We need a delivery robot for restaurants. Staff load its three trays and pick a table on its screen; it drives there, waits, and goes back to its dock. The customer is a rental firm that moves units between sites, so they'll get kicked, leaned on, splashed and hauled into vans. Its technicians want to swap batteries and wheels on the spot. We'd build 600 a year, for the middle of the market: it can't feel cheap, but cost matters.

Each tray carries 10 kg, takes a 400 x 300 mm serving tray and 180 mm glasses, and is reached from both sides. The robot has to turn round on the spot in a 700 mm aisle, stay under 1.3 m tall so people see over it, and weigh under 55 kg so two people can lift it. I want at least 1 m/s fully loaded, 10 hours on a charge, ramps of 1 in 12 and floor strips 3 mm high. From full speed it should stop within 0.7 m on a level floor, dry or just mopped, without throwing the drinks. It must see people and furniture, and not drive off a step. The red emergency stop has to work even if the software hangs. Parked on a ramp it stays put, but staff can still wheel it away when it's switched off. A spilled drink mustn't reach the electronics.

The dock is another team's job. It touches the robot's back on the centre line, with contacts 102 and 124 mm above the floor and an infrared beacon at 156 mm. As for making it, we have machining, sheet metal, welding, a paint line and an assembly hall. Our suppliers do castings, forgings, plastics of every sort, rubber, extrusions, springs, printed parts and circuit boards.

---

**What the aisle, the ramp and the customers ask**

I plan for 47 kg empty and 77 kg loaded, which is 755 N on the floor. A 1 in 12 ramp pulls the loaded robot back with 755 × 0.083 = 63 N. Drinks bear a stop of about 1.5 m/s², which takes 77 × 1.5 = 116 N. For rough handling I allow 150 N on the head's top edge, and 400 N up with 500 N back on a castor that strikes a sill.

**Turning in 700 mm**

The wheels' layout decides this. With the drive wheels 100 mm from the rear end, the front of a 548 mm chassis sweeps a circle of at least 2 × 448 = 896 mm. So the drive wheels sit in the middle and a castor at each corner. The furthest point, on the bumper's corner, is then about 322 mm from the centre, and the robot turns in about 645 mm.

Six wheels on a rigid frame would fail at the foot of a ramp. With castors 380 mm apart, the middle wheels would hang 190 × 0.083 / 2 = 8 mm in the air. So all six are sprung, and the drive wheels have 10 mm of travel each way.

Each drive wheel has two soft springs of about 1.5 N/mm, compressed by 25 mm. With the wheel unit's own weight they press it down with about 107 N empty and 114 N loaded. Four castor springs of about 30 N/mm carry the body, which sinks 2.3 mm under full load. At the top of a ramp the loaded drive wheels rise 8 + 2.3 mm and just touch their rubber buffers.

**Drive, grip and brakes**

I choose 165 mm hub motors rated at 8 N m. A gearmotor and separate wheel bearings would take width that the electronics need. The ramp asks 63 × 0.0825 / 2 = 2.6 N m of each, and a 1.5 m/s² start 4.8 N m. Their rated 200 rpm is 1.7 m/s, and the drive limits the robot to 1.2. The tyre's middle lies between the hub's two bearings.

Grip is the real limit: 228 N on two tyres at friction 0.7 gives 160 N. The spring-applied brakes hold 2 × 4 / 0.0825 = 97 N against the ramp's 63. A button on the rear column opens them, so that the robot can be wheeled when switched off.

A milled aluminium carrier clamps each motor shaft by its flat and slides on two 12 mm stainless rods. The tyre stands 43 mm outboard and the bushes' centres are 38 mm apart, so standing loaded each bush bears at most 114 × 43 / 38 / 2 = 65 N. Their friction damps the wheel.

**A stiff box between two plates**

The frame is two 4 mm steel plates, 118 mm apart, joined by two 3 mm Z-shaped webs and the guide rods. The castor springs push up under the top plate, 22 mm from the posts that carry the body, so the payload hardly bends the frame. The 6.45 kg battery hangs in a slot in the base plate, 33.5 mm above the floor, and the electronics shelf slides in above it.

**Trays open at both sides**

One rear column would leave both sides free, but each loaded tray would hang from it with 98 N × 0.195 m = 19 N m. I use a column at each end. Inside stand 20 × 40 aluminium extrusions, and each tray hangs on four M5 screws with about 28 N apiece, its own weight included. A tray slides in with 1.5 mm free at each end; shims fill the gaps, so that the screws don't bend the rims.

Body, columns and trays are 2 mm aluminium on a 3 mm floor, laser-cut, bent or rolled, welded and powder-coated. This needs no large tools at 600 a year, and asks for strips that curve one way only.

**A screen that people will grab**

The head leans back 15 degrees on a 5 mm steel bracket. A push of 150 N acts 210 mm above its foot, which makes 31.5 N m. Beside the cable opening 54 mm of width remains, so the stress there is 31,500 / (54 × 5² / 6) = 140 MPa, against a yield of 235. The ears that join its foot to the spines are only 16 mm wide at the root; half the moment twists each, with 15,750 / (0.27 × 16 × 5²) = 146 MPa against a shear yield of 136. They must be made wider, and then tested. A 4 mm aluminium plate with four arms holds the shell near its corners.

**Seeing, touching and stopping**

A lidar looks through the 34.5 mm slot between chassis and body, ahead of the posts, with over 180 degrees free. Two level depth cameras see the floor from 180 / tan 33° = 277 mm on. Over floor they haven't seen, the robot must creep at 0.08 m/s, not at the 0.14 still in the model, and relies on two downward sensors and the bumper. The bumper trips after 1 mm at about 15 N. From 0.14 m/s a stop would take 0.14² / (2 × 1.5) = 6.5 mm of the 7 mm left, and sensor and drive would have under 4 ms to react. From 0.08 m/s, even on a wet downhill ramp, where the 0.66 m/s² worked out below is left, it takes 0.08² / (2 × 0.66) = 4.8 mm, with 27 ms to react.

One contact of the stop button goes straight to the drive's quick-stop input. The other starts a hardware timer that cuts drive and brake power after 1.5 s; the stop itself takes 0.8 s.

**Skin, spills and cables**

The chassis covers between them have hollows, sunk screw seats, bosses and ribs, so they are injection-moulded ABS, 2.5 mm thick. Thermoforming would need the bosses glued on. The volume bears these moulds, but not stamping dies for the brackets, which are laser-cut and bent.

Silicone seals the deck, a sponge gasket rings its hatch, and a second sponge seals the top cover. Four drains at the sides empty the body, and its cables enter through a standpipe that ends 12 mm above the floor of the box. Cables run inside the columns to two keyed plugs. Motor leads leave the hollow shafts with a slack loop.

**What I buy**

Motors, castors, battery, servo drive, computers, display, sensors and switches are bought. The battery holds 25.6 V × 27 Ah = 691 Wh.

**Building it and mending it**

Suspension and webs go on the base plate, then the top plate with its lidar and cameras, and the top cover. The welded body follows on four posts, then trays and head. Shelf, other covers, castors, motors and battery come last, so they come off again with the body in place. The battery slides out to the back with the robot standing. For a wheel, the robot is raised, the side panel comes off to free the motor's plug, and two clamp screws are undone from below.

**The brief, line by line**

- Three trays, 10 kg each: met by calculation, as a screw's 28 N needs 28 / 0.15 = 187 N of clamping and an M5 gives some 3,000; a loaded drive over rough floor is to be tested.
- Serving tray and glasses: met. Trays are 382 mm deep inside and about 440 mm or more across the middle; the lowest opening is 204 mm.
- Reached from both sides: met, 389 mm between the columns.
- Aisle: met, 645 mm. Height: met, about 1,150 mm. Mass: met as estimated, 47 kg.
- Speed: met, 1.2 m/s on the level, though only 0.8 downhill, if the buyer accepts that. Ramp: met, 2.6 N m of 8.
- Ten hours: to be tested. At the estimated 61 W a new battery gives 0.9 × 691 / 61 = 10.2 h. The last tenth is kept for the brake release. There is little slack: with 2% of its capacity gone it falls short, so it must be larger or the draw lower.
- 3 mm strips: to be tested. From rest, two loaded front castors need about 128 N. Dry grip is 160 N, but at friction 0.5 it is 114 N, so a wet strip needs a run-up; starting against one takes larger castor wheels.
- Stopping: met by calculation on a dry floor, 1.2² / (2 × 1.5) = 0.48 m. On a mopped one it is to be tested: friction 0.5 gives 0.49 m, and 0.7 m needs at least 0.35. With less, top speed must fall; 1 m/s needs 0.24. On a wet downhill ramp only (114 − 63) / 77 = 0.66 m/s² is left, and a stop from 1.2 m/s would take 1.1 m. So downhill the drive must limit the robot to 0.8 m/s, which the model lacks, and it then stops in 0.8² / (2 × 0.66) = 0.48 m.
- People, furniture and steps: to be tested ahead, above all the bumper's small margin. Missed behind: nothing looks out for them as the robot reverses on to the dock, so a rear sensor must be added.
- Leaned on: missed. When empty, 61 N at the head tips it over.
- Kicked and hauled into vans: missed. The sill load bends a castor's 8 mm pin with (500 × 37 + 400 × 22) / (π × 8³ / 32) = 543 MPa against a yield of 235; it needs a thicker one. Kicks on the covers and grips for lifting are still to be worked out.
- Emergency stop, parking and wheeling by hand: met, though the brake release needs some charge left in the battery.
- Spills: to be tested. The underside is open and there is no IP rating, so it mustn't be hosed.
- Dock: met. Strips 12 mm high sit at both heights; the loaded robot sinks 2.3 mm, so a contact stays 3.7 mm inside the edge.
- Battery and wheels on the spot: met, six screws for the battery, six for a drive wheel. Cost: not costed; parts and moulds must be priced before release.

The worst weak spot is a sideways shove. Empty, about 461 N × 140 / 1,060 = 61 N at the head tips it over, perhaps onto a child. From behind, with the front castors trailing by 22 mm, 461 × (190 − 22) / 1,060 = 73 N is enough. I won't release it without support further out at both sides and both ends, inside the turning circle and clear of ramps and floor strips, and tested with pushes from all sides. A fixed foot at the side panel's edge, 81 mm outside the castors, would have to hang more than 10.3 mm up to clear a ramp's top, so the robot would lean 7 degrees before it touched. Still to be worked out are the push that the robot must bear, and how far out and how high the support then sits. The model doesn't have this support yet.

design.py (build123d, millimetres) builds the pieces and their assembly, and ends with product, the parts list, where each made piece names the folder of its shop programs. Its other words: bodies: what moves as one, the first standing still; joins: how the copies of a body hold; joints: a tree, each at 0 in the pose drawn; stops: copies that meet at the end of a range; rolls: how it runs on the floor; springs: their two ends; cables: drawn only; order: each copy with the way it comes from, and how far; show: about six seconds of the product at work; along: threaded on before the wire is fixed; carries: the load of its use; yearly: how many are made in a year; spec: the ratings, loads, sizes and flows of such a product; drives: what moves each axis; tools: tool points with their payload. Part 1 of 4:

FILE: design.py
"""Three-tray restaurant delivery robot: a welded aluminium body on a differential-drive chassis.

x runs to the right, y to the back, z up; the origin lies on the floor between the drive wheels.
Plates, covers and panels are drawn about the robot's centre line, at the height at which they sit.
"""
import math
from functools import cache

from build123d import *


SIDES = (-1, 1)
CLEAR = {3: 3.4, 4: 4.5, 5: 5.5, 6: 6.6, 8: 9, 10: 10.5}  # clearance holes, by thread
CLINCH_HOLE, STANDOFF_HOLE = {3: 4.2, 4: 5.4, 5: 6.4}, {3: 4.2, 4: 7.1}
BOSS_D, BOSS_PILOT = 6, 2.3  # moulded bosses for ST2.9 screws
WALL = 2.5  # all mouldings
DRAFT, RIB_DRAFT = 1.5, 0.6
RIB_T, WELL_D = 1.5, 9.5  # wells take M4 button heads

# Chassis skin
CHASSIS_X = 221  # half width
CHASSIS_Y = 270  # half length: the pressed bumper stays 10 ahead of the stop button
FRONT_BOW, SIDE_BOW, CHASSIS_R = 1500, 2900, 55
PAN_Z, PAN_TOP, PAN_R = 25, 50, 27
SEAM = 0.5
BAND_Z, BAND_TOP = PAN_TOP + SEAM, 199  # fascia, side panels and rear cover
LID_Z, LID_TOP, LID_R = BAND_TOP + SEAM, 205.5, 5
FASCIA_Y, PANEL_X, PANEL_Y, PANEL_R = 240.5, 202, 239, 12  # where fascia and side panels meet
PANEL_LINE_Y, PANEL_LINE_Z = 215, 95  # groove round the side panel's field
TAB_W, TAB_X, TAB_Y = 18, 190, -222  # the fascia's tabs are screwed from the sides, behind the side panels
SIDE_SCREW_Y = 130  # the side panels are screwed on from outside
PAN_SCREWS = [(0, -190), *((s * x, y) for s in SIDES for x, y in ((184, -100), (184, 100), (84, 243)))]
PAN_NOTCH_Y, PAN_CASTOR_HOLE, PAN_SHAFT_X = -232, 120, 120
LID_SCREWS = [(sx * 160, sy * 70) for sx in SIDES for sy in SIDES]
LID_RIBS_X, LID_RIBS_Y, LID_CROSS_RIB = (-95, 95), (-110, 40, 150), 4
COLLAR_H, COLLAR_T = 3, 1.5  # round posts and lidar: spills run off the cover, not into it
SPONGE, SPONGE_SQUEEZE = (5, 4), 0.3  # sealing strip, wide and thick
LIP_INSET, SEAL_Z = WALL + SPONGE[1] * (1 - SPONGE_SQUEEZE), LID_Z - SPONGE[0] / 2  # fascia, side panels and rear cover press it against the top cover's lip
EDGE_RIB_Z, SIDE_RIB_L, REAR_RIB_L = 193.5, 400, 280  # ribs under the seal

# Fascia
WINDOW_AT, WINDOW_YAW, WINDOW_ROLL, SCOOP_LEAN = (70, -254, 179), 16, 3, 15
WINDOW_L, WINDOW_H, WINDOW_RECESS, WINDOW_OPENING = 88, 25, 1, (76, 17)
WINDOW_T = 1.5  # the pane lies behind the wall
SCOOP_SIDE_AT, SCOOP_SIDE_YAW = (163, -261, BAND_TOP), -38
SCOOP_FLOOR_AT, SCOOP_CORNER_AT, SCOOP_CORNER_WAY, SCOOP_R = (0, -267, 158), (133, -264, 159), (-0.55, -0.3, 0.8), 4
LIGHT_PATH, LIGHT_BENDS, LIGHT_W = [(86, 151), (150, 151), (167, 183), (180, 192)], [28, 22], 6
LIGHT_FLANGE = 1.5
LIGHT_BOARD_AT, LIGHT_BOARD, LIGHT_PITCH, LIGHT_SCREW_DROP = (116, -247, 146), (72, 20), 58, 4
LIGHT_ARM_W, LIGHT_ARM_TOP = 8, 195  # the board follows its light up to the tip
SONAR_Z, SONAR_D, SONAR_M = 129, 26, 18
FASCIA_SCREWS = [(s * x, 118) for s in SIDES for x in (45, 115)]  # x and z
FRONT_BRACKET_Y, FRONT_BRACKET_X, FRONT_BRACKET_TOP, FRONT_FOOT_Y = -251, 128, 126, -221
FRONT_FOOT_SCREWS = [(s * x, -230) for s in SIDES for x in (25, 85)]

# Bumper
BUMPER_W, BUMPER_TOP, BUMPER_R, BUMPER_PROUD, BUMPER_DEEP, BUMPER_GAP = 380, 104, 26, 8, 13, 2
BUMPER_TRAVEL = 8  # lidar and cameras stop the robot from speed; the bumper is for what it touches at a creep
GUIDE_X, GUIDE_Y, GUIDE_Z = 52, -247, 60  # mouth of the guide's slot
GUIDE_W, GUIDE_L, GUIDE_H = 32, 52, 21  # longer than the bumper's top lies above it, so that it doesn't cock
GUIDE_SLOT = (8, 6.2)  # wider than high: struck at one end, the bumper rocks and doesn't jam
GUIDE_SCREW, GUIDE_SENSOR_Y = (10, 30), 12  # from the mouth
BUMPER_SEAT_Y, BUMPER_PROPS = -273, [(x, 90) for x in (-120, 0, 120)]
VANE_H, VANE_TRIP = 6, 1  # the vane breaks the beam after so much travel
BUMPER_SPRING = dict(wire=1, outer=15, active_coils=4, free_length=33, fitted_length=GUIDE_Y - BUMPER_SEAT_Y)

# Rear cover
DOCK_Y, DOCK_W, DOCK_H, DOCK_Z = 267, 126, 92, 132
STRIP_L, STRIP_W, STRIP_T, STRIP_PITCH, STRIP_ZS = 90, 12, 3, 70, (102, 124)
PORT_Z, ROCKER_X, SOCKET_X, RECEIVER_M = 156, 36, -36, 8
SLEEVE_D, SLEEVE_L, ROCKER_PANEL = 5, 3, 2
COVER_X, COVER_Y, COVER_RISE = 142, 253, 13  # its screws; the brackets' face; from each plate
COVER_BRACKET, COVER_FOOT = (30, 24, 22), (8, 14)  # wide, deep, high; the foot's screws, from the middle and from the face
VENT_X, VENT_PITCH, VENTS, VENT, VENT_Z = 118, 9, 7, (50, 4), 140
TONGUE_X, TONGUE_Y, TONGUE_Z = 71.5, 230, 31.5  # it reaches down into the pan, and shuts the battery's way out
LOW_RIB_X, LOW_RIB_L = 92, 30

# Frame
BASE_Z, BASE_T = 70, 4
BASE_TOP = BASE_Z + BASE_T
TOP_Z, FRAME_T, BRACKET_T, FRAME_BEND = 192, 3, 2, 3
TOP_FACE = TOP_Z + BASE_T
PLATE_X, PLATE_REAR, PLATE_R = 202, 251, 45
BASE_FRONT, TOP_FRONT, TOP_NOTCH = -247, -239, (145, -226)
TOP_HATCH, TOP_HATCH_Y, TOP_HATCH_R = (168, 362), 14, 12  # over the electronics; its rubber trim is a dam against spills
WEB_X, WEB_Y, WEB_FOOT_X, WEB_HEAD_X = 93, 210, 70, 120
WEB_SCREW_X = 80
WEB_FOOT_SCREWS = [(WEB_SCREW_X, s * y) for s in SIDES for y in (40, 120, 196)]
WEB_HEAD_SCREWS = [(112, y) for y in (-165, 0, 165)]
WEB_WINDOW, WEB_WINDOW_AT = (130, 66), (105, 145)  # with a side panel off, a hand reaches the shelf's plugs through them
TOP_WINDOW, TOP_WINDOW_X = (34, 100), 173
MOTOR_GROMMET_Z, GROMMET_HOLE = 156, 20
POSTS = [(sx * 140, sy * 168) for sx in SIDES for sy in SIDES]
POST_D, POST_FLATS, POST_FLATS_L = 14, 12, 8  # a spanner holds the post while the body's screw is undone
DUCT_Y, DUCT_D, DUCT_TOP, DUCT_HOLE = -45, 32, 255, 38  # a standpipe: it ends 12 above the body's floor
DUCT_LANES = {"network": (5, -3), "body": (-3, 3)}  # where the cables lie in it
LIDAR_Y, LIDAR_W, LIDAR_H, LIDAR_PITCH = -197, 56, 41, 43  # ahead of the posts: over 180 degrees of free view
CAMERA, CAMERA_BACK, CAMERA_PITCH = (80, 20, 20), 27.5, 30  # its back lies so far behind the window's face
CAMERA_Z = 180  # it looks level, and sees the floor from 0.28 m on
FLOOR_SENSORS, FLOOR_SENSOR_M, FLOOR_SENSOR_L = [(s * 176, -228) for s in SIDES], 8, 18  # they look down through the pan, 60 ahead of the trailing castors

# Drive wheels and suspension
# All six wheels slide upright against springs, and the bushes' friction damps them. The castors' stiff springs carry the body at its four corners;
# the drive wheels' soft ones keep these pressed to the floor over sills and hollows, with about 110 N each.
WHEEL_D, TREAD, TRACK = 165, 45, 366
AXLE_Z = WHEEL_D / 2
SHAFT_D, SHAFT_FLAT = 16, 6.5
SLIDE_X, SLIDE_T, WHEEL_TRAVEL = 140, 28, 10
ROD_Y, ROD_D, ROD_M, ROD_HOLE = 48, 12, 6, 6.2  # two rods guide each wheel's carrier; close holes in the base plate set its toe
ROD_BUSH, CASTOR_BUSH = (ROD_D, 14, 12, 20, 1), (20, 23, 16.5, 30, 1.5)  # bore, seat and length; the flange's diameter and thickness
BUSH_PLAY = 0.06  # a pressed-in bush's bore comes to E10
WING_W, WING_Z, WING_TOP, SADDLE_Z = 30, 90, 138, 114
WHEEL_SPRING = dict(wire=2, outer=25, active_coils=9, free_length=70, fitted_length=45)  # 1.5 N/mm, two to a wheel
CUP_Z, CUP_T, CUP_SPIGOT = WING_TOP + WHEEL_SPRING["fitted_length"], 3, 8
CLIP_GROOVE, CLIP_D, CLIP_T, CLIP_SLOT = 10, 20, 1.2, 1.25  # DIN 6799
CLAMP_L, CLAMP_T, CLAMP_PITCH, CLAMP_GAP = 52, 10, 32, 0.5
BUFFER_D, BUFFER_BORE = 17, 11  # the buffers are stretched over the rods
CASTOR_Y, CASTOR_M, CASTOR_DROOP, CASTOR_BUMP = 190, 10, 1.5, 8
CASTORS = [(sx * SLIDE_X, sy * CASTOR_Y) for sy in SIDES for sx in SIDES]  # front ones first
CASTOR_SPRING = dict(wire=3.5, outer=24, active_coils=6, free_length=47.1, fitted_length=45)  # 30 N/mm: the full payload sinks the body by 2.3
CASTOR_SEAT_Z, CASTOR_BUFFER = TOP_Z - CASTOR_SPRING["fitted_length"], (15, 10)
PLUNGER_D, PLUNGER_COLLAR, PLUNGER_FLATS, PLUNGER_SPIGOT_D = 19.96, (28, 4), 24, 16
BARREL_D, BARREL_FLANGE, BARREL_SPIGOT, BARREL_PCD, BARREL_SCREWS = 30, (52, 4), 2, 42, 3  # the castor's guide
WHEEL_BAY, SHAFT_BAY, BAY_R = (156, 87), (102, 30), 8  # cut-outs in the base plate: from this x, to this y
SENSOR_WAYS, SENSOR_WAY_D = [(s * 24, -211) for s in SIDES], 12

# Battery and electronics
# With the rear cover and the retainer off, the battery slides out to the back, and after it the shelf.
BATTERY, BATTERY_Z = (136, 288, 95), 33.5
PAD, PAD_R, PAD_GAP = (120, 25, 5), 3, 3.5  # foam, squeezed by 30%
RETAINER_X, RETAINER_Y, RETAINER_L, RETAINER_ZS, RETAINER_LIP = 109, 236, 240, (76, 105), 12  # its screws; its face
BATTERY_FRONT, BATTERY_TOP = RETAINER_Y - PAD_GAP - BATTERY[1], BATTERY_Z + BATTERY[2]
CRADLE_X, CRADLE_END = BATTERY[0] / 2 + 1 + BRACKET_T, 89
CRADLE_SCREWS = [(s * WEB_SCREW_X, y) for s in SIDES for y in (-15, 100, 218)]
SHELF_STAND, SHELF_PLAY = 6, 0.2  # standoffs in its flanges reach out to the webs
SHELF_X, SHELF_Y, SHELF_Z = WEB_X - SHELF_PLAY - SHELF_STAND + BRACKET_T, 204, 132  # half width and half length
SHELF_TOP, SHELF_SCREWS = SHELF_Z + BRACKET_T, [(s * 100, 97) for s in SIDES]  # y and z
COMPUTER_AT, COMPUTER, COMPUTER_HOLES = (-34, -112), (96, 88, 34), (76, 98)
COMPUTER_PORT_Z = 152
COMPUTER_FRONT = {"left camera": -70, "lidar": -24, "right camera": 2}  # sockets, by x
COMPUTER_BACK = {"head": -60, "supply": -35, "control": -10}  # 49 free behind them for the plugs
DRIVE_Y, DRIVE, DRIVE_HOLES = 12, (140, 62, 31), (120, 72)
DRIVE_BACK, DRIVE_PORT_Z = {"supply": -45, "resistor": -8}, 145  # sockets, by x
DRIVE_TOP = {"can": (40, -3), "quick stop": (-19, 30), "brakes": (27, 30)}
RESISTOR_AT, RESISTOR, RESISTOR_PITCH = (45, 68), (20, 50, 16), 60  # it lies across the shelf
BOARD_T, STANDOFF_H, EAR_T = 1.6, 10, 2.5
BOARD_Z = SHELF_Z + STANDOFF_H
CONTROL_AT, CONTROL_BOARD = (52, -92), (62, 96)
POWER_AT, POWER_BOARD = (0, 136), (164, 104)
BOARD_HOLE, BOARD_EDGE = 3.2, 5  # mounting holes, and how far they lie from the edges
POWER_SUPPORTS = [(16, 34), (1, -34)]  # beside the middle plugs
MAIN_FUSE_AT, MAIN_FUSE_PEG = (-44, 22), 2.4
POWER_PLUGS = {"battery": (-58, 42), "drive": (-45, -42), "gauge": (-27, 46), "socket": (-16, 44), "receiver": (4, 44), "switch": (24, 44), "strips": (46, 44),
               "quick stop": (-19, -46), "computer": (-8, -44), "body": (22, -44), "brakes": (27, -35), "link": (55, -44)}  # from the board's middle
CONTROL_PLUGS = {"left light": (-15, -41), "left bumper": (-5, -41), "right bumper": (5, -41), "right light": (15, -41), "sonar": (-20, -30),
                 "left floor": (22, -32), "right floor": (22, -24), "link": (6, 41), "can": (-15, 41), "computer": (-20, 30)}
XT60_PITCH, VH_PITCH, PH_PITCH = 7.2, 3.96, 2

# Body
BODY_T, FLOOR_T, BODY_BEND = 2, 3, 3
FLOOR_Z, DECK_TOP = 240, 368
FLOOR_TOP = FLOOR_Z + FLOOR_T
BOX_Y = 238  # inside half length
BOX_FRONT_X, BOX_CORNER, BOX_APEX, BOX_BOW = 180, (213, 194), 223.5, 2500  # inside faces
CORNER_PILLAR = (173, 228)
GASKET_PILLARS = [(166, 70), (80, 170)]  # just inside the bottom tray's gasket, they hold the deck up against it
PILLARS = [(sx * x, sy * y) for x, y in (CORNER_PILLAR, *GASKET_PILLARS) for sx in SIDES for sy in SIDES]
PILLAR_D = 10
SPEAKER_X, SPEAKER, SPEAKER_PITCH = 130, (45, 90, 21), 100
EARTH_AT = (90, 95)
DRAINS, DRAIN_D = [(s * 190, y) for s in SIDES for y in (40, 150)], 8  # at the sides, far from cameras and ports
SKIRT, SKIRT_Z = [(185, -56), (199, -56), (205, -8), (209, 90), (205, 190)], LID_TOP + 1  # under the box, behind the lidar's view
BEAD = (3, 1.3)  # sealant round the columns' feet, wide and high
NECK_X = 72
FRONT_FLARE = (125, 615, 2200)  # half width at the foot, height of the knee, radius
REAR_FLARE = (98, 610, 4400)
SPINE_W, SPINE_D, SPINE_X, SPINE_LIP, SPINE_SLOT_DEEP = 20, 40, 58, 1.6, 6.2
SPINE_ROOM, CAP_ROOM = 1.5, 0.3  # to the welded shell
SPINE_Y = BOX_Y - SPINE_ROOM - SPINE_D / 2
COLUMN_FACE = SPINE_Y - SPINE_D / 2 - BODY_T  # the columns' inner faces
STAY_W, STAY_H, STAY_HOLE = 80, 25, 7
TIE_H, TIE_Z, TIE_PITCH, TIE_Y = 90, 317, 66, SPINE_Y - SPINE_W / 2  # plates from front spine to rear spine
BODY_SOCKET_Y, BODY_SOCKET_HOLE = 20, 16.2  # GX16 and M12 panel sockets, one in each tie
HATCH, DRIVER_HOLE = (320, 260), 20  # in the deck, under the bottom tray
CABLE_CLAMP, CABLE_CLAMP_WAY, CABLE_CLAMP_ZS = (50, 12, 7.5), (42, 4.5), (420, 790)
NECK_Z, NECK_SLOT, NECK_SLOT_Y = 937, (36, 18), -3.5
COVER_SCREW_Z = 730
STOP_Z = 902

# Trays
TRAY_ZS, TRAY_H, TRAY_LOAD = (DECK_TOP, 605, 851), 33, 10  # kg on each
SHIM, SHIM_T = (136, 30), 1.5  # a tray slides in free, and a shim fills the gap at each end
TRAY_Y = COLUMN_FACE - SHIM_T  # half length
UPPER_TRAY, BOTTOM_TRAY, TRAY_BOW = (221, 229, 62), (213, 224.5, 45), 1500  # half width at corner and middle, corner radius
TRAY_SCREW_Z, TRAY_HOLE_Y, TRAY_HOLE_ZS = 20, 120, (10, 24)
TRAY_GASKET, TRAY_GASKET_R, TRAY_GASKET_H = (352, 376), 15, 2.6  # round the deck's hatch and holes; its height when pressed
TRAY_FLOOR_ZS = (DECK_TOP + TRAY_GASKET_H, *TRAY_ZS[1:])  # the bottom tray's floor lies on that gasket
REAR_TOP = TRAY_ZS[-1] + TRAY_H

# Head: x across, y back from its face, z up from its lower edge
HEAD_AT, HEAD_TILT = (0, -246, 967), 15
HEAD_W, HEAD_H, HEAD_R = 271, 190, 22
HEAD_D, BEZEL_D = 50, 12
OPENING, SCREEN = (223, 145), (217, 136)
DISPLAY, DISPLAY_ROOM, DISPLAY_PORT_Z = (232, 156, 6), 1, 152
HEAD_SCREWS = [(sx * 121, sz * 55) for sx in SIDES for sz in SIDES]  # from the head's middle
CARRIER_SCREWS = [(sx * 121, 0) for sx in SIDES]
CARRIER, CARRIER_PAD_X = (254, 150), 90
TABLET, TABLET_HOLES, TABLET_STAND = (120, 80), (112, 72), 8
TABLET_PORTS = {"left speaker": -36, "network": -13, "supply": 13, "right speaker": 36}  # along its lower edge
VESA, VESA_Z, VESA_Y = 75, 82, 42  # VESA 75, M4
UPRIGHT_W, UPRIGHT_TOP, UPRIGHT_T = 94, 130, 5  # bracket and plate bear a push of 150 N on the head
HEAD_PLATE_Y, HEAD_PLATE_T = VESA_Y - UPRIGHT_T, 4  # its back lies on the bracket's face
HEAD_PLATE = [(36, 30), (104, 6), (114, 26), (60, 62), (60, 108), (114, 164), (104, 184), (30, 140)]  # its right half
HEAD_MOUNTS = [(sx * 100, sz * 76) for sx in SIDES for sz in SIDES]  # from the head's middle: they hold the shell close to its rim

UP, DOWN, FRONT, BACK, RIGHT, LEFT = (0, 0, 0), (180, 0, 0), (90, 0, 0), (-90, 0, 0), (0, 90, 0), (0, -90, 0)  # turn +z that way
ON_BASE = (Align.CENTER, Align.CENTER, Align.MIN)
HANGING = (Align.CENTER, Align.CENTER, Align.MAX)
HEAD = Location(HEAD_AT, (-HEAD_TILT, 0, 0))


def sin(degrees):
    return math.sin(math.radians(degrees))


def cos(degrees):
    return math.cos(math.radians(degrees))


def tan(degrees):
    return math.tan(math.radians(degrees))


def across(y):
    """The upright sketch plane at y: x to the right, z up, facing the front."""
    return Plane.XZ.offset(-y)


def corners(width, length, at=(0, 0)):
    return [(at[0] + sx * width / 2, at[1] + sy * length / 2) for sx in SIDES for sy in SIDES]


def board_holes(size, at=(0, 0)):
    return corners(size[0] - 2 * BOARD_EDGE, size[1] - 2 * BOARD_EDGE, at)


def band(points, thickness, radii, plane=Plane.XY):
    """Section of a bent sheet. The metal lies left of the points (right, if thickness is negative); radii are the inside radii."""
    line = [Vector(p) for p in points]
    ways = [(b - a).normalized() for a, b in zip(line, line[1:])]
    lefts = [Vector(-w.Y, w.X) for w in ways]
    mitres = [lefts[0], *((a + b) / (1 + a.dot(b)) for a, b in zip(lefts, lefts[1:])), lefts[-1]]
    other = [p + m * thickness for p, m in zip(line, mitres)]
    outside = [a.cross(b).Z * thickness > 0 for a, b in zip(ways, ways[1:])]
    with BuildSketch(plane) as section:
        with BuildLine():
            FilletPolyline(line, radius=[r + abs(thickness) * out for r, out in zip(radii, outside)])
            FilletPolyline(other, radius=[r + abs(thickness) * (not out) for r, out in zip(radii, outside)])
            Line(line[0], other[0])
            Line(line[-1], other[-1])
        make_face()
    return section.sketch


def rounded_outline(points, radii, plane=Plane.XY, grow=0):
    """A polygon with its own radius at each corner (0: sharp)."""
    with BuildSketch(plane) as outline:
        with BuildLine():
            Polyline(points, close=True)
        make_face()
        for point, radius in zip(points, radii):
            if radius:
                fillet(outline.vertices().sort_by_distance(point)[0], radius)
        if grow:
            offset(amount=grow)
    return outline.sketch


def mirrored(half):
    """A closed outline from its right half."""
    return [*half, *((-x, y) for x, y in reversed(half))]


# ---------------------------------------------------------------- chassis covers


def chassis_plan(inset, z):
    """Bowed ends and sides, joined by four round corners."""
    end, side = Vector(0, CHASSIS_Y - FRONT_BOW), Vector(CHASSIS_X - SIDE_BOW, 0)
    a, b, span = FRONT_BOW - CHASSIS_R, SIDE_BOW - CHASSIS_R, side - end
    along, way = (a * a - b * b + span.length**2) / (2 * span.length), span.normalized()
    centre = end + way * along + Vector(way.Y, -way.X) * math.sqrt(a * a - along * along)
    p, q = (centre + (centre - bow).normalized() * (CHASSIS_R - inset) for bow in (end, side))
    ring = [(-p.X, p.Y), (p.X, p.Y), (q.X, q.Y), (q.X, -q.Y), (p.X, -p.Y), (-p.X, -p.Y), (-q.X, -q.Y), (-q.X, q.Y)]
    with BuildSketch(Plane.XY.offset(z)) as plan:
        with BuildLine():
            for start, stop, radius in zip(ring, ring[1:] + ring[:1], [FRONT_BOW, CHASSIS_R, SIDE_BOW, CHASSIS_R] * 2):
                RadiusArc(start, stop, radius - inset)
        make_face()
    return plan.sketch


@cache
def skin(inset, low=0, high=260):
    """The room inside the chassis' outer face, less inset."""
    with BuildPart() as room:
        extrude(chassis_plan(inset, low), amount=high - low, dir=(0, 0, 1))
    return room.part


def leaning(at, yaw):
    """A plane of the right scoop: it faces the front, turned by yaw and leaning back."""
    return Plane(at, x_dir=(cos(yaw), sin(yaw), 0), z_dir=(sin(yaw) * cos(SCOOP_LEAN), -cos(yaw) * cos(SCOOP_LEAN), sin(SCOOP_LEAN)))


def window_plane(side):
    return leaning((side * WINDOW_AT[0], *WINDOW_AT[1:]), side * WINDOW_YAW)


def window_seat(side, deep):
    return Plane(window_plane(side).offset(-deep) * Rot(0, 0, side * WINDOW_ROLL))


@cache
def scoops(deeper):
    """The two hollows in front of the depth cameras."""
    faces = [window_plane(1), leaning(SCOOP_SIDE_AT, SCOOP_SIDE_YAW), Plane(SCOOP_FLOOR_AT, z_dir=(0, -sin(SCOOP_LEAN), cos(SCOOP_LEAN))), Plane(SCOOP_CORNER_AT, z_dir=SCOOP_CORNER_WAY)]
    with BuildPart() as hollow:
        with Locations((0, -CHASSIS_Y - 25, BAND_TOP - 60)):
            Box(CHASSIS_X, 90, 90, align=Align.MIN)
        for face in faces:
            split(bisect_by=face.offset(-deeper), keep=Keep.TOP)
        creases = [e for e in hollow.edges() if sum(abs(f.to_local_coords(e.center()).Z + deeper) < 1e-4 for f in faces) == 2]
        fillet(creases, SCOOP_R + deeper)
        mirror(about=Plane.YZ)
    return hollow.part


TAB_FACE = TAB_X + COVER_BRACKET[0] / 2 * tan(RIB_DRAFT)  # at its screw; by its draft it meets the bracket's front edge


def tab(side):
    """An upright, slotted tab that stands back from the fascia's wall."""
    reach, lean = 32, tan(RIB_DRAFT)
    root = Plane((side * (TAB_FACE + WALL / 2), TAB_Y - reach, TOP_Z - COVER_RISE), x_dir=(0, 0, 1), z_dir=(0, 1, 0))
    with BuildPart() as part:
        with BuildSketch(root):
            Rectangle(TAB_W, WALL + 2 * reach * lean)
        extrude(amount=reach + 6, taper=RIB_DRAFT)
        with BuildSketch(root.offset(reach - CLEAR[4] / 2)):
            Rectangle(CLEAR[4], 2 * WALL)
        extrude(amount=10, taper=-RIB_DRAFT, mode=Mode.SUBTRACT)
        add(skin(WALL / 2), mode=Mode.INTERSECT)
    return part.part


def edge_ribs(plane, way, places, length):
    """Level ribs from a plate's edge out to a cover's wall: they stiffen it, and pass a push on to the plate."""
    with BuildPart() as ribs:
        with BuildSketch(plane):
            with Locations(places):
                Rectangle(length, 0.8 * RIB_T)
        extrude(amount=20, dir=way, taper=-RIB_DRAFT)
        add(skin(WALL / 2), mode=Mode.INTERSECT)
    return ribs.part


def front_bosses(places, y, outer, bore, inset):
    """Bosses that stand back from a front wall, whose inner face lies at inset, as far as y; bored down to the wall."""
    with BuildPart() as bores:
        with BuildSketch(across(y)):
            with Locations(places):
                Circle(bore / 2)
        extrude(amount=30, taper=RIB_DRAFT)
        add(skin(inset), mode=Mode.INTERSECT)
    with BuildPart() as bosses:
        with BuildSketch(across(y)):
            with Locations(places):
                Circle(outer / 2)
        extrude(amount=30, taper=-RIB_DRAFT)
        add(skin(inset - WALL / 2), mode=Mode.INTERSECT)
        add(bores.part, mode=Mode.SUBTRACT)
    return bosses.part


def light_line(side):
    with BuildLine() as middle:
        FilletPolyline([(side * x, z) for x, z in LIGHT_PATH], radius=LIGHT_BENDS)
    return middle.wire()


def light_outline(width, side=1, plane=across(-FASCIA_Y)):
    middle = light_line(side)
    with BuildSketch(plane) as outline:
        with BuildLine():
            add(middle)
            offset(amount=width / 2)
        make_face()
    return outline.sketch


def bumper_outline(grow, y):
    with BuildSketch(across(y)) as outline:
        with Locations((0, (PAN_Z + BUMPER_TOP) / 2)):
            RectangleRounded(BUMPER_W + 2 * grow, BUMPER_TOP - PAN_Z + 2 * grow, BUMPER_R + grow)
    return outline.sketch


LIGHT_SCREWS = [(s * LIGHT_BOARD_AT[0] + k * LIGHT_PITCH / 2, LIGHT_BOARD_AT[2] - LIGHT_SCREW_DROP) for s in SIDES for k in SIDES]


def make_fascia():
    with BuildPart() as room:
        add(skin(WALL))
        add(scoops(WALL), mode=Mode.SUBTRACT)
    with BuildPart() as line:  # fine groove from one light to the other
        with BuildSketch(across(-FASCIA_Y)):
            with Locations((0, LIGHT_PATH[0][1] - 1)):
                Rectangle(2 * LIGHT_PATH[0][0], 1)
        extrude(amount=40)
        add(skin(0.4), mode=Mode.SUBTRACT)
    with BuildPart() as fascia:
        add(skin(0, BAND_Z, BAND_TOP))
        split(bisect_by=across(-FASCIA_Y + 25), keep=Keep.TOP)
        add(scoops(0), mode=Mode.SUBTRACT)
        add(room.part, mode=Mode.SUBTRACT)
        with Locations([(s * CHASSIS_X, -FASCIA_Y, 0) for s in SIDES]):  # the ends stop at the side panels
            Box(80, 40, 2 * BAND_TOP, align=(Align.CENTER, Align.MIN, Align.MIN), mode=Mode.SUBTRACT)
        extrude(bumper_outline(BUMPER_GAP, -FASCIA_Y + 5), amount=50, mode=Mode.SUBTRACT)
        add(line.part, mode=Mode.SUBTRACT)
        for side in SIDES:
            seat = window_seat(side, WINDOW_RECESS)
            with BuildSketch(seat):
                SlotOverall(WINDOW_L, WINDOW_H)
            extrude(amount=4, dir=(0, -1, 0), mode=Mode.SUBTRACT)
            with BuildSketch(seat):
                SlotOverall(*WINDOW_OPENING)
            extrude(amount=4, dir=(0, 1, 0), mode=Mode.SUBTRACT)
            add(tab(side))
        slot = extrude(light_outline(LIGHT_W + 0.4), amount=40, dir=(0, -1, 0), mode=Mode.PRIVATE)
        with BuildPart(mode=Mode.SUBTRACT):
            add(slot)
            add(skin(WALL + LIGHT_FLANGE), mode=Mode.SUBTRACT)
            mirror(about=Plane.YZ)
        with BuildSketch(across(-FASCIA_Y)):
            with Locations((0, SONAR_Z)):
                Circle(SONAR_M / 2 + 0.2)
        extrude(amount=40, mode=Mode.SUBTRACT)
        add(front_bosses(FASCIA_SCREWS, FRONT_BRACKET_Y, BOSS_D, BOSS_PILOT, WALL))
        add(front_bosses(LIGHT_SCREWS, LIGHT_BOARD_AT[1], BOSS_D, BOSS_PILOT, WALL))
    return fascia.part


def make_window():
    with BuildPart() as window:
        with BuildSketch():
            SlotOverall(WINDOW_L, WINDOW_H)
        extrude(amount=WINDOW_T)
    return window.part


def light_guide(side):
    with BuildPart() as flange:
        extrude(light_outline(LIGHT_W + 2 * LIGHT_FLANGE, side), amount=40, dir=(0, -1, 0))
        add(skin(WALL), mode=Mode.INTERSECT)
    with BuildPart() as guide:
        extrude(light_outline(LIGHT_W + 0.4, side), amount=32, dir=(0, -1, 0), taper=RIB_DRAFT)
        add(skin(-0.3), mode=Mode.INTERSECT)
        add(flange.part)
        add(skin(WALL + LIGHT_FLANGE), mode=Mode.SUBTRACT)
        split(bisect_by=Plane.XY.offset(LID_Z - SPONGE[0]), keep=Keep.BOTTOM)  # it ends under the top cover's seal
    return guide.part


def make_left_light_guide():
    return light_guide(-1)


def make_right_light_guide():
    return light_guide(1)


def bumper_block(inset):
    """The bumper as a solid, less inset: its rim leans in toward the front."""
    with BuildPart() as block:
        extrude(bumper_outline(-inset, -FASCIA_Y + 5), amount=50, taper=1)
        add(skin(inset - BUMPER_PROUD), mode=Mode.INTERSECT)
    return block.part


def make_bumper():
    guides = [(s * GUIDE_X, GUIDE_Z) for s in SIDES]
    with BuildPart() as vanes:  # they enter the sensors' gaps
        with BuildSketch(across(GUIDE_Y + GUIDE_SENSOR_Y - SENSOR_BEAM - VANE_TRIP)):
            with Locations([(s * GUIDE_X, BASE_Z - GUIDE_H - SEAM) for s in SIDES]):
                Rectangle(RIB_T, VANE_H, align=(Align.CENTER, Align.MAX))
        extrude(amount=35, taper=-RIB_DRAFT)
        add(skin(WALL / 2 - BUMPER_PROUD), mode=Mode.INTERSECT)
    with BuildPart() as bumper:
        add(bumper_block(0))
        add(bumper_block(WALL), mode=Mode.SUBTRACT)
        add(skin(BUMPER_DEEP - BUMPER_PROUD), mode=Mode.SUBTRACT)
        add(front_bosses(guides, GUIDE_Y - BUMPER_TRAVEL, 10.5, 5.6, WALL - BUMPER_PROUD))
        add(front_bosses(guides, BUMPER_SEAT_Y, BUMPER_SPRING["outer"] + 1, 13.2, WALL - BUMPER_PROUD))  # spring seats
        with BuildSketch(across(GUIDE_Y - BUMPER_TRAVEL)):
            with Locations(guides):
                Circle(3)  # for M5 inserts
        extrude(amount=11, mode=Mode.SUBTRACT)
        add(vanes.part)
        add(front_bosses(BUMPER_PROPS, FRONT_BRACKET_Y - BUMPER_TRAVEL - SEAM, 8, 5.4, WALL - BUMPER_PROUD))  # they pass a kick on to the fascia bracket
    return bumper.part


COVER_ZS = (BASE_TOP + COVER_RISE, TOP_Z - COVER_RISE)
SIDE_SCREWS = [(s * SIDE_SCREW_Y, z) for s in SIDES for z in COVER_ZS]


def side_block(inset):
    """The chassis as a solid, less inset, with the right panel's screw wells."""
    with BuildPart() as block:
        add(skin(inset))
        add(wells(SIDE_SCREWS, Plane.YZ.offset(CHASSIS_X), PANEL_X + WALL - inset - CHASSIS_X, WELL_D + 2 * inset, DRAFT), mode=Mode.SUBTRACT)
    return block.part


def make_side_panel():
    """The right panel; the left one is the same piece, turned round."""
    with BuildPart() as groove:
        with BuildSketch(Plane.YZ.offset(PANEL_X)):
            with Locations((0, PANEL_LINE_Z)):
                RectangleRounded(2 * PANEL_LINE_Y, BAND_TOP, PANEL_R, align=(Align.CENTER, Align.MIN))
            offset(amount=-2, mode=Mode.SUBTRACT)
        extrude(amount=30)
        add(skin(0.6), mode=Mode.SUBTRACT)
    with BuildPart() as panel:
        edge = [(-PANEL_Y, BAND_Z), (PANEL_Y, BAND_Z), (PANEL_Y, BAND_TOP), (-PANEL_Y, BAND_TOP)]
        extrude(rounded_outline(edge, [PANEL_R, PANEL_R, 0, 0], Plane.YZ.offset(PANEL_X)), amount=30, dir=(1, 0, 0))
        add(side_block(0), mode=Mode.INTERSECT)
        add(side_block(WALL), mode=Mode.SUBTRACT)
        add(groove.part, mode=Mode.SUBTRACT)
        add(edge_ribs(Plane.YZ.offset(PLATE_X + SEAM), (1, 0, 0), [(0, EDGE_RIB_Z)], SIDE_RIB_L))
        with BuildSketch(Plane.YZ.offset(PANEL_X)):
            with Locations(SIDE_SCREWS):
                Circle(CLEAR[4] / 2)
        extrude(amount=WALL, mode=Mode.SUBTRACT)
    return panel.part


def dock_recess(deeper):
    """The flat field that carries the charging strips."""
    with BuildPart() as recess:
        with BuildSketch(across(DOCK_Y - deeper)):
            with Locations((0, DOCK_Z)):
                RectangleRounded(DOCK_W + deeper, DOCK_H + deeper, 8 + deeper / 2)
        extrude(amount=10, dir=(0, 1, 0), taper=-45)
    return recess.part


COVER_SCREWS = [(s * COVER_X, z) for s in SIDES for z in COVER_ZS]


@cache
def hull(inset):
    """The room inside the chassis' outer face, less inset, down to the pan's rounded foot."""
    with BuildPart() as room:
        add(skin(inset, PAN_Z + inset))
        fillet(room.edges().group_by(Axis.Z)[0], PAN_R - inset)
    return room.part


def rear_block(inset):
    """The chassis as a solid, less inset, with the rear cover's recess and screw wells."""
    with BuildPart() as block:
        add(hull(inset))
        add(dock_recess(inset), mode=Mode.SUBTRACT)
        add(wells(COVER_SCREWS, across(CHASSIS_Y), CHASSIS_Y - COVER_Y - WALL + inset, WELL_D + 2 * inset, DRAFT), mode=Mode.SUBTRACT)
    return block.part


def make_rear_cover():
    face, rib_plane = [(TONGUE_X, TONGUE_Z), (TONGUE_X, BAND_Z), (CHASSIS_X, BAND_Z), (CHASSIS_X, BAND_TOP)], across(PLATE_REAR + SEAM)
    with BuildPart() as cover:
        extrude(rounded_outline(mirrored(face), [], across(FASCIA_Y)), amount=CHASSIS_Y - TONGUE_Y, dir=(0, 1, 0))
        add(rear_block(0), mode=Mode.INTERSECT)
        add(rear_block(WALL), mode=Mode.SUBTRACT)
        add(edge_ribs(rib_plane, (0, 1, 0), [(0, EDGE_RIB_Z)], REAR_RIB_L))
        add(edge_ribs(rib_plane, (0, 1, 0), [(s * LOW_RIB_X, BASE_Z + BASE_T / 2) for s in SIDES], LOW_RIB_L))
        live, plain = ([(s * STRIP_PITCH / 2, z) for z in STRIP_ZS] for s in SIDES)
        with BuildSketch(across(DOCK_Y - WALL)):  # collars, as long as the contact sleeves
            with Locations(live):
                Circle(SLEEVE_D)
        extrude(amount=SLEEVE_L - WALL)
        with BuildSketch(across(DOCK_Y)):  # the wall is thinned for the switch's catches
            with Locations((ROCKER_X, PORT_Z)):
                Circle(ROCKER_HOLE / 2 + 2)
        extrude(amount=WALL - ROCKER_PANEL, mode=Mode.SUBTRACT)
        with BuildSketch(across(CHASSIS_Y + 5)):
            for places, hole in ((live, SLEEVE_D + 0.2), (plain, CLEAR[3]), (COVER_SCREWS, CLEAR[4])):
                with Locations(places):
                    Circle(hole / 2)
            for x, hole in ((ROCKER_X, ROCKER_HOLE), (SOCKET_X, SOCKET_M + 0.2), (0, RECEIVER_M + 0.2)):
                with Locations((x, PORT_Z)):
                    Circle(hole / 2)
            with Locations([(s * VENT_X, VENT_Z) for s in SIDES]):
                with GridLocations(VENT_PITCH, 0, VENTS, 1):
                    SlotOverall(*VENT, rotation=90)
        extrude(amount=25, mode=Mode.SUBTRACT)
    return cover.part


def wells(places, plane, depth, bore, lean):
    """Tapered plugs from a plane inward, bore wide at their tips: outside or inside of sunk screw seats."""
    with BuildPart() as plugs:
        with BuildSketch(plane):
            with Locations(places):
                Circle(bore / 2 + abs(depth) * tan(lean))
        extrude(amount=depth, taper=lean)
    return plugs.part


def pan_block(inset):
    """The belly pan as a solid, less inset; its screw wells rise from below."""
    with BuildPart() as block:
        add(hull(inset))
        split(bisect_by=Plane.XY.offset(BASE_Z + 20), keep=Keep.BOTTOM)
        add(wells(PAN_SCREWS, Plane.XY.offset(PAN_Z - 1), BASE_Z - WALL + inset - PAN_Z + 1, WELL_D + 2 * inset, DRAFT), mode=Mode.SUBTRACT)
    return block.part


def tongue_notch():
    """In the pan's rear wall, for the rear cover's tongue."""
    x, z = TONGUE_X + SEAM, TONGUE_Z - SEAM
    with BuildPart() as notch:
        extrude(rounded_outline(mirrored([(x, z), (x + (BASE_Z - z) * tan(DRAFT), BASE_Z)]), [], across(TONGUE_Y)), amount=60, dir=(0, 1, 0))
    return notch.part


def make_belly_pan():
    with BuildPart() as rim:  # the wall ends under the covers
        add(skin(-1, PAN_TOP, BASE_Z + 30))
        add(skin(2 * WALL), mode=Mode.SUBTRACT)
    with BuildPart() as pan:
        add(pan_block(0))
        add(pan_block(WALL), mode=Mode.SUBTRACT)
        add(rim.part, mode=Mode.SUBTRACT)
        with BuildSketch(Plane.XY.offset(BASE_Z + 30)):
            Rectangle(3 * CHASSIS_X, 3 * CHASSIS_Y)
        extrude(amount=-30, mode=Mode.SUBTRACT)
        extrude(bumper_outline(BUMPER_GAP, PAN_NOTCH_Y), amount=50, mode=Mode.SUBTRACT)
        add(tongue_notch(), mode=Mode.SUBTRACT)
        with BuildSketch():  # castors and drive wheels are changed through their openings
            with Locations(CASTORS):
                Circle(PAN_CASTOR_HOLE / 2)
            with Locations([(s * TRACK / 2, 0) for s in SIDES]):
                RectangleRounded(TRACK - 2 * WHEEL_BAY[0], 2 * WHEEL_BAY[1], 6)
            with Locations([(s * (PAN_SHAFT_X + TRACK / 2) / 2, 0) for s in SIDES]):
                RectangleRounded(TRACK / 2 - PAN_SHAFT_X, 2 * SHAFT_BAY[1], 6)
            with Locations(PAN_SCREWS):
                Circle(CLEAR[4] / 2)
        extrude(amount=BASE_TOP, mode=Mode.SUBTRACT)
    return pan.part


def lid_block(inset):
    """The top cover as a solid, less inset."""
    with BuildPart() as block:
        extrude(chassis_plan(inset, LID_Z - inset), amount=LID_TOP - LID_Z, dir=(0, 0, 1))
        fillet(block.edges().group_by(Axis.Z)[-1], LID_R - inset)
        add(scoops(inset), mode=Mode.SUBTRACT)
        add(wells([(0, DUCT_Y)], Plane.XY.offset(LID_TOP - WALL - 1), DUCT_TOP - LID_TOP + WALL + 1 + inset, DUCT_D - 2 * inset, DRAFT))  # cable duct
    return block.part


def lid_openings(grow, z):
    """For the posts and the lidar."""
    with BuildSketch(Plane.XY.offset(z)) as openings:
        with Locations(POSTS):
            Circle(POST_D / 2 + 0.5 + grow)
        with Locations((0, LIDAR_Y)):
            RectangleRounded(LIDAR_W + 2 + 2 * grow, LIDAR_W + 2 + 2 * grow, 7 + grow)
    return openings.sketch


def seam_plan(inset, z):
    """The chassis' outline at the fascia's top edge, less inset: it dips into both scoops."""
    with BuildSketch() as hollows:
        Rectangle(CHASSIS_X, 2 * CHASSIS_Y, align=(Align.MIN, Align.MAX))
        for (x, y, level_z), yaw in ((WINDOW_AT, WINDOW_YAW), (SCOOP_SIDE_AT, SCOOP_SIDE_YAW)):
            with Locations(Location((x, y), yaw) * Pos(0, (BAND_TOP - level_z) * tan(SCOOP_LEAN) + inset / cos(SCOOP_LEAN))):
                Rectangle(2 * CHASSIS_X, CHASSIS_Y, align=(Align.CENTER, Align.MAX), mode=Mode.INTERSECT)
        fillet(hollows.vertices().sort_by(Axis.Y)[-1], SCOOP_R + inset)
        mirror(about=Plane.YZ)
    with BuildSketch(Plane.XY.offset(z)) as plan:
        add(chassis_plan(inset, 0))
        add(hollows.sketch, mode=Mode.SUBTRACT)
    return plan.sketch


def make_top_cover():
    under = LID_TOP - WALL
    with BuildPart() as lip:  # it carries the seal
        extrude(seam_plan(LIP_INSET, under), amount=TOP_FACE - under, taper=RIB_DRAFT)
        extrude(seam_plan(LIP_INSET + RIB_T, under), amount=TOP_FACE - under, taper=-RIB_DRAFT, mode=Mode.SUBTRACT)
    with BuildPart() as cover:
        add(lid_block(0))
        add(lid_block(WALL), mode=Mode.SUBTRACT)
        add(lip.part)
        with BuildSketch(Plane.XY.offset(under)):  # ribs that stand on the top plate
            with Locations([(x, 30) for x in LID_RIBS_X]):
                Rectangle(RIB_T, 340)
        extrude(amount=TOP_FACE - under, taper=RIB_DRAFT)
        with BuildSketch(Plane.XY.offset(under)):  # lower ones that pass over the hatch's trim
            with Locations([(0, y) for y in LID_RIBS_Y]):
                Rectangle(360, RIB_T)
        extrude(amount=-LID_CROSS_RIB, taper=RIB_DRAFT)
        extrude(lid_openings(COLLAR_T, LID_TOP), amount=COLLAR_H, taper=DRAFT)
        extrude(lid_openings(0, TOP_Z), amount=20, mode=Mode.SUBTRACT)
        add(wells([(0, LID_RIBS_Y[1])], Plane.XY.offset(under), TOP_FACE - under, 3.6, DRAFT))  # the gate's stub
        add(wells(LID_SCREWS, Plane.XY.offset(under), TOP_FACE - under, WELL_D + 2 * WALL, DRAFT))
        add(wells(LID_SCREWS, Plane.XY.offset(LID_TOP), TOP_FACE + WALL - LID_TOP, WELL_D, DRAFT), mode=Mode.SUBTRACT)
        with BuildSketch(Plane.XY.offset(TOP_Z)):
            with Locations(LID_SCREWS):
                Circle(CLEAR[4] / 2)
        extrude(amount=20, mode=Mode.SUBTRACT)
    return cover.part


def make_lid_seal():
    """As it lies round the lip, before the covers press it."""
    wide, thick = SPONGE
    with BuildPart() as seal:
        extrude(seam_plan(LIP_INSET - thick, SEAL_Z), amount=wide / 2, both=True)
        extrude(seam_plan(LIP_INSET + wide / 2 * tan(RIB_DRAFT), SEAL_Z), amount=wide / 2, both=True, mode=Mode.SUBTRACT)
    return seal.part


# ---------------------------------------------------------------- body


def box_plan(grow, z):
    """The inside of the box, grown by so much."""
    x, y = BOX_CORNER
    half = [(BOX_FRONT_X, -BOX_Y), (x, -y), (BOX_APEX, 0), (x, y), (BOX_FRONT_X, BOX_Y)]
    return rounded_outline(mirrored(half), [BODY_BEND, 0, BOX_BOW, 0, BODY_BEND] * 2, Plane.XY.offset(z), grow)


def column_edge(flare, top):
    foot, knee, _ = flare
    return [(foot, DECK_TOP), (NECK_X, knee), (NECK_X, top)]


def column_outline(flare, top, y, inset=0):
    half = [(x - inset, z) for x, z in column_edge(flare, top)]
    return rounded_outline(mirrored(half), [0, flare[2], 0] * 2, across(y))


def under_head(y):
    """Height of the column's sloping top at y."""
    return HEAD_AT[2] - (y - HEAD_AT[1]) * tan(HEAD_TILT) - 0.4


def end_panel(flare, top):
    """The box's end with its two wings, and the column's face that rises from it."""
    x, y = BOX_CORNER
    with BuildPart() as panel:
        section = band([(-x, -y), (-BOX_FRONT_X, -BOX_Y), (BOX_FRONT_X, -BOX_Y), (x, -y)], -BODY_T, [BODY_BEND] * 2, Plane.XY.offset(FLOOR_TOP))
        extrude(section, amount=DECK_TOP - FLOOR_TOP, dir=(0, 0, 1))
        extrude(column_outline(flare, top, -BOX_Y), amount=BODY_T, dir=(0, -1, 0))
        roots = [e for e in panel.edges().filter_by(Axis.Y) if abs(abs(e.center().X) - flare[0]) < 0.1]
        fillet(roots, 3)
    return panel.part


def make_front_panel():
    with BuildPart() as panel:
        add(end_panel(FRONT_FLARE, under_head(-BOX_Y)))
        with BuildSketch(across(-BOX_Y)):
            with Locations((0, STOP_Z)):
                Circle(STOP_M / 2 + 0.1)
        extrude(amount=BODY_T, mode=Mode.SUBTRACT)
    return panel.part


def make_rear_panel():
    with BuildPart() as panel:
        add(end_panel(REAR_FLARE, REAR_TOP))
    return panel.part


def make_box_side():
    x, y = BOX_CORNER
    with BuildPart() as side:
        extrude(band([(x, -y), (BOX_APEX, 0), (x, y)], -BODY_T, [BOX_BOW], Plane.XY.offset(FLOOR_TOP)), amount=DECK_TOP - FLOOR_TOP, dir=(0, 0, 1))
    return side.part


SKIRT_H = FLOOR_Z - SKIRT_Z


def make_body_skirt():
    """The right one, about its middle height; the left one is the same strip, upside down."""
    with BuildPart() as skirt:
        extrude(band(SKIRT, BODY_T, [BODY_BEND] * (len(SKIRT) - 2)), amount=SKIRT_H / 2, both=True)
    return skirt.part


def column_side(flare, top):
    """The right side of a column, about the column's middle."""
    depth = BOX_Y - COLUMN_FACE
    with BuildPart() as strip:
        extrude(band(column_edge(flare, top), BODY_T, [flare[2]], across(0)), amount=depth / 2, both=True)
    return strip.part


COLUMN_Y = (BOX_Y + COLUMN_FACE) / 2

def make_right_column_side():
    with BuildPart() as strip:
        add(column_side(FRONT_FLARE, HEAD_AT[2]))
        split(bisect_by=Plane((0, 0, under_head(-COLUMN_Y)), z_dir=(0, sin(HEAD_TILT), cos(HEAD_TILT))), keep=Keep.BOTTOM)
    return strip.part


def make_left_column_side():
    with BuildPart() as strip:
        add(mirror(make_right_column_side(), about=Plane.YZ, mode=Mode.PRIVATE))
    return strip.part


def make_rear_column_side():
    with BuildPart() as strip:
        add(column_side(REAR_FLARE, REAR_TOP))
    return strip.part


COLUMN_SCREW_ZS = [*(z + TRAY_SCREW_Z for z in TRAY_ZS), COVER_SCREW_Z]


def column_cover(flare, top):
    with BuildPart() as cover:
        extrude(column_outline(flare, top, -COLUMN_FACE, BODY_T + SEAM), amount=BODY_T, dir=(0, -1, 0))
        with BuildSketch(across(-COLUMN_FACE)):
            with Locations([(s * SPINE_X, z) for s in SIDES for z in COLUMN_SCREW_ZS]):
                Circle(CLEAR[5] / 2)
            with Locations((0, COVER_SCREW_Z)):
                Circle(STAY_HOLE / 2)
        extrude(amount=BODY_T, mode=Mode.SUBTRACT)
    return cover.part


def make_front_column_cover():
    with BuildPart() as cover:
        add(column_cover(FRONT_FLARE, under_head(-COLUMN_FACE)))
    return cover.part


def make_rear_column_cover():
    with BuildPart() as cover:
        add(column_cover(REAR_FLARE, REAR_TOP))
    return cover.part


STAY_DEEP = BOX_Y - COLUMN_FACE - BODY_T


def make_column_stay():
    """Its legs are welded inside the column's face, and the column's cover is screwed to it: so the spines steady the shell."""
    half = [(STAY_W / 2, STAY_DEEP), (STAY_W / 2, 0)]
    with BuildPart() as stay:
        extrude(band([*((-x, y) for x, y in half[::-1]), *half], -BODY_T, [BODY_BEND] * 2), amount=STAY_H / 2, both=True)
        with BuildSketch(across(STAY_DEEP)):
            Circle(CLINCH_HOLE[5] / 2)
        extrude(amount=BODY_T, mode=Mode.SUBTRACT)
    return stay.part


SPINE_BORES = corners(2 * SPINE_X, SPINE_W)  # about a column's middle


def spine_cap():
    """It is screwed on the spines' ends, and lies free in the shell; the column's face is toward -y."""
    with BuildPart() as cap:
        with BuildSketch():
            with Locations((0, SPINE_D / 2)):
                Rectangle(2 * (NECK_X - BODY_T - CAP_ROOM), SPINE_D + SPINE_ROOM - CAP_ROOM, align=(Align.CENTER, Align.MAX))
            with Locations(SPINE_BORES):
                Circle(CLEAR[5] / 2, mode=Mode.SUBTRACT)
        extrude(amount=FLOOR_T)
    return cap.part


def make_column_cap():
    """It carries the brakes' release button."""
    with BuildPart() as cap:
        add(spine_cap())
        Hole(RELEASE_M / 2 + 0.1)
    return cap.part


def make_neck_plate():
    with BuildPart() as plate:
        add(spine_cap())
        with BuildSketch():
            with Locations((0, NECK_SLOT_Y)):
                SlotOverall(*NECK_SLOT)
        extrude(amount=FLOOR_T, mode=Mode.SUBTRACT)
    return plate.part


SPEAKER_SCREWS = corners(2 * SPEAKER_X, SPEAKER_PITCH)
SPINE_SCREWS = [(x, s * SPINE_Y + y) for s in SIDES for x, y in SPINE_BORES]


def make_body_floor():
    with BuildPart() as floor:
        extrude(box_plan(BODY_T / 2, FLOOR_Z), amount=FLOOR_T, dir=(0, 0, 1))
        with BuildSketch(Plane.XY.offset(FLOOR_Z)):
            for places, d in ((POSTS, CLEAR[8]), (SPINE_SCREWS, CLEAR[5]), (PILLARS, CLEAR[4]), ([*SPEAKER_SCREWS, EARTH_AT], CLINCH_HOLE[3]),
                              ([(0, DUCT_Y)], DUCT_HOLE), (DRAINS, DRAIN_D)):
                with Locations(places):
                    Circle(d / 2)
            with Locations([(s * SPEAKER_X, 0) for s in SIDES]):  # sound slots
                with GridLocations(0, 10, 1, 6):
                    SlotOverall(30, 4)
        extrude(amount=FLOOR_T, mode=Mode.SUBTRACT)
    return floor.part


def column_feet(wider, deeper, z, radius=0):
    """What the two columns take of the deck, grown by so much."""
    with BuildSketch(Plane.XY.offset(z)) as feet:
        for side, flare in zip(SIDES, (FRONT_FLARE, REAR_FLARE)):
            with Locations((0, side * BOX_Y)):
                Rectangle(2 * (flare[0] + wider), 2 * (BOX_Y - COLUMN_FACE + deeper))
        if radius:
            fillet(feet.vertices(), radius)
    return feet.sketch


def deck_blank():
    with BuildPart() as blank:
        extrude(box_plan(-SEAM, DECK_TOP - BODY_T), amount=BODY_T, dir=(0, 0, 1))
        extrude(column_feet(2 * SEAM, SEAM, DECK_TOP, 1), amount=-BODY_T, mode=Mode.SUBTRACT)
    return blank.part


def make_deck():
    with BuildPart() as deck:
        add(deck_blank())
        with BuildSketch(Plane.XY.offset(DECK_TOP)):
            with Locations(PILLARS):
                Circle(CLEAR[4] / 2)
            RectangleRounded(*HATCH, 20)
            with Locations(POSTS):
                Circle(DRIVER_HOLE / 2)
        extrude(amount=-BODY_T, mode=Mode.SUBTRACT)
    return deck.part


def make_deck_sealant():
    """It fills the seam all round the deck, and rises in a bead at the columns' feet."""
    wide, high = BEAD
    with BuildPart() as sealant:
        extrude(column_feet(wide, high, DECK_TOP), amount=high)
        extrude(box_plan(0, DECK_TOP), amount=high, dir=(0, 0, 1), mode=Mode.INTERSECT)
        extrude(box_plan(0, DECK_TOP), amount=BODY_T, dir=(0, 0, -1))
        add(deck_blank(), mode=Mode.SUBTRACT)
        extrude(column_feet(0, 0, DECK_TOP), amount=BODY_T, both=True, mode=Mode.SUBTRACT)
    return sealant.part


def make_tray_gasket():
    """As it lies on the deck, before the bottom tray presses it."""
    wide, thick = SPONGE
    with BuildPart() as gasket:
        with BuildSketch():
            RectangleRounded(*TRAY_GASKET, TRAY_GASKET_R)
            offset(amount=-wide, mode=Mode.SUBTRACT)
        extrude(amount=thick)
    return gasket.part


def tray_side(tray):
    corner, middle, _ = tray
    return [(corner, -TRAY_Y), (middle, 0), (corner, TRAY_Y)]


def tray_plan(tray):
    return rounded_outline(mirrored(tray_side(tray)), [tray[2], TRAY_BOW, tray[2]] * 2, grow=-BODY_T)


def tray_rim(tray):
    """Half a rim: the two halves meet behind the columns."""
    corner, middle, radius = tray
    slope = (middle - corner) / TRAY_Y
    with BuildPart() as rim:
        section = band([(0, -TRAY_Y), *tray_side(tray), (0, TRAY_Y)], BODY_T, [r - BODY_T for r in (radius, TRAY_BOW, radius)])
        extrude(section, amount=TRAY_H, dir=(0, 0, 1))
        with BuildSketch(across(0)):
            with Locations((SPINE_X, TRAY_SCREW_Z)):
                Circle(CLEAR[5] / 2)
        extrude(amount=BOX_Y, both=True, mode=Mode.SUBTRACT)
        for side in SIDES:
            for z in TRAY_HOLE_ZS:
                with Locations(Plane((middle - slope * TRAY_HOLE_Y, side * TRAY_HOLE_Y, z), z_dir=(1, side * slope, 0))):
                    Cylinder(CLEAR[3] / 2, 4 * BODY_T, mode=Mode.SUBTRACT)
    return rim.part


def make_upper_tray_floor():
    with BuildPart() as floor:
        extrude(tray_plan(UPPER_TRAY), amount=BODY_T, dir=(0, 0, 1))
    return floor.part


def make_bottom_tray_floor():
    with BuildPart() as floor:
        extrude(tray_plan(BOTTOM_TRAY), amount=BODY_T, dir=(0, 0, 1))
    return floor.part


def make_upper_tray_rim():
    return tray_rim(UPPER_TRAY)


def make_bottom_tray_rim():
    return tray_rim(BOTTOM_TRAY)


def make_tray_shim():
    """It drops over the tray's two screws, which lie on the x axis."""
    with BuildPart() as shim:
        with BuildSketch():
            with Locations((0, TRAY_H / 2 - TRAY_SCREW_Z)):
                RectangleRounded(*SHIM, 2)
            with Locations([(s * SPINE_X, -TRAY_H / 2) for s in SIDES]):
                SlotCenterToCenter(TRAY_H, CLEAR[5], rotation=90, mode=Mode.SUBTRACT)
        extrude(amount=SHIM_T)
    return shim.part


def spine(length):
    """20 x 40 slotted profile for slot 6 nuts; both bores are tapped M5 at each end."""
    slot = mirrored([(3.1, 0), (3.1, -SPINE_LIP), (5.5, -SPINE_LIP), (5.5, -3.4), (2.7, -SPINE_SLOT_DEEP)])
    bores = [(0, s * SPINE_W / 2) for s in SIDES]
    with BuildPart() as bar:
        with BuildSketch():
            RectangleRounded(SPINE_W, SPINE_D, 1.5)
            RectangleRounded(SPINE_W - 3.6, 5.6, 1, mode=Mode.SUBTRACT)
            for (_, y), end in zip(bores, (180, 0)):
                with Locations([Location((0, y), turn) * Pos(0, SPINE_W / 2) for turn in (90, 270, end)]):
                    Polygon(slot[::-1], align=None, mode=Mode.SUBTRACT)
            with Locations(bores):
                Circle(2.1, mode=Mode.SUBTRACT)
        extrude(amount=length)
        with Locations([(x, y, z) for x, y in bores for z in (0, length)]):
            Cylinder(2.5, 2 * SPINE_TAP, mode=Mode.SUBTRACT)
    return bar.part


SPINE_TAP = 16
FRONT_SPINE_L, REAR_SPINE_L = NECK_Z - FLOOR_TOP, REAR_TOP - FLOOR_T - FLOOR_TOP


def make_front_spine():
    return spine(FRONT_SPINE_L)


def make_rear_spine():
    return spine(REAR_SPINE_L)


def make_spine_tie():
    """It makes one stiff frame of a front and a rear spine, and carries one of the body's two sockets."""
    with BuildPart() as tie:
        with BuildSketch():
            RectangleRounded(2 * SPINE_Y, TIE_H, 6)
            with Locations(corners(2 * TIE_Y, TIE_PITCH)):
                Circle(CLEAR[5] / 2, mode=Mode.SUBTRACT)
            with Locations((BODY_SOCKET_Y, 0)):
                Circle(BODY_SOCKET_HOLE / 2, mode=Mode.SUBTRACT)
        extrude(amount=BODY_T)
    return tie.part


POST_L, POST_TAP, POST_CORE = FLOOR_Z - TOP_FACE, 16, 6.8
PILLAR_L, PILLAR_TAP, PILLAR_CORE, PILLAR_DRILL = DECK_TOP - BODY_T - FLOOR_TOP, 10, 3.3, 14
EDGE = 0.5  # chamfer on turned and milled edges


def spanner_flats(size, z, length):
    """What two flats take off a round piece."""
    with BuildPart() as flats:
        with Locations([(0, s * size, z) for s in SIDES]):
            Box(size, size, length, align=ON_BASE)
    return flats.part


def make_post():
    with BuildPart() as post:
        Cylinder(POST_D / 2, POST_L, align=ON_BASE)
        chamfer(post.edges().filter_by(GeomType.CIRCLE), EDGE)
        Cylinder(POST_CORE / 2, POST_L, align=ON_BASE, mode=Mode.SUBTRACT)
        with Locations((0, 0, 0), (0, 0, POST_L)):
            Cylinder(4, 2 * POST_TAP, mode=Mode.SUBTRACT)  # M8
        add(spanner_flats(POST_FLATS, POST_L - POST_FLATS_L, POST_FLATS_L), mode=Mode.SUBTRACT)
    return post.part


def make_deck_pillar():
    with BuildPart() as pillar:
        Cylinder(PILLAR_D / 2, PILLAR_L, align=ON_BASE)
        chamfer(pillar.edges().filter_by(GeomType.CIRCLE), EDGE)
        with Locations((0, 0, 0), (0, 0, PILLAR_L)):
            Cylinder(PILLAR_CORE / 2, 2 * PILLAR_DRILL, mode=Mode.SUBTRACT)
            Cylinder(2, 2 * PILLAR_TAP, mode=Mode.SUBTRACT)  # M4
    return pillar.part


# ---------------------------------------------------------------- head


def head_outline(inset, y):
    with BuildSketch(across(y)) as outline:
        with Locations((0, HEAD_H / 2)):
            RectangleRounded(HEAD_W - 2 * inset, HEAD_H - 2 * inset, HEAD_R - inset)
    return outline.sketch


def in_head(places):
    return [(x, HEAD_H / 2 + z) for x, z in places]


def bezel_block(inset):
    with BuildPart() as block:
        extrude(head_outline(inset, BEZEL_D), amount=BEZEL_D - inset, taper=DRAFT)
        fillet(block.edges().group_by(Axis.Y)[0], 3.5 - inset)
    return block.part
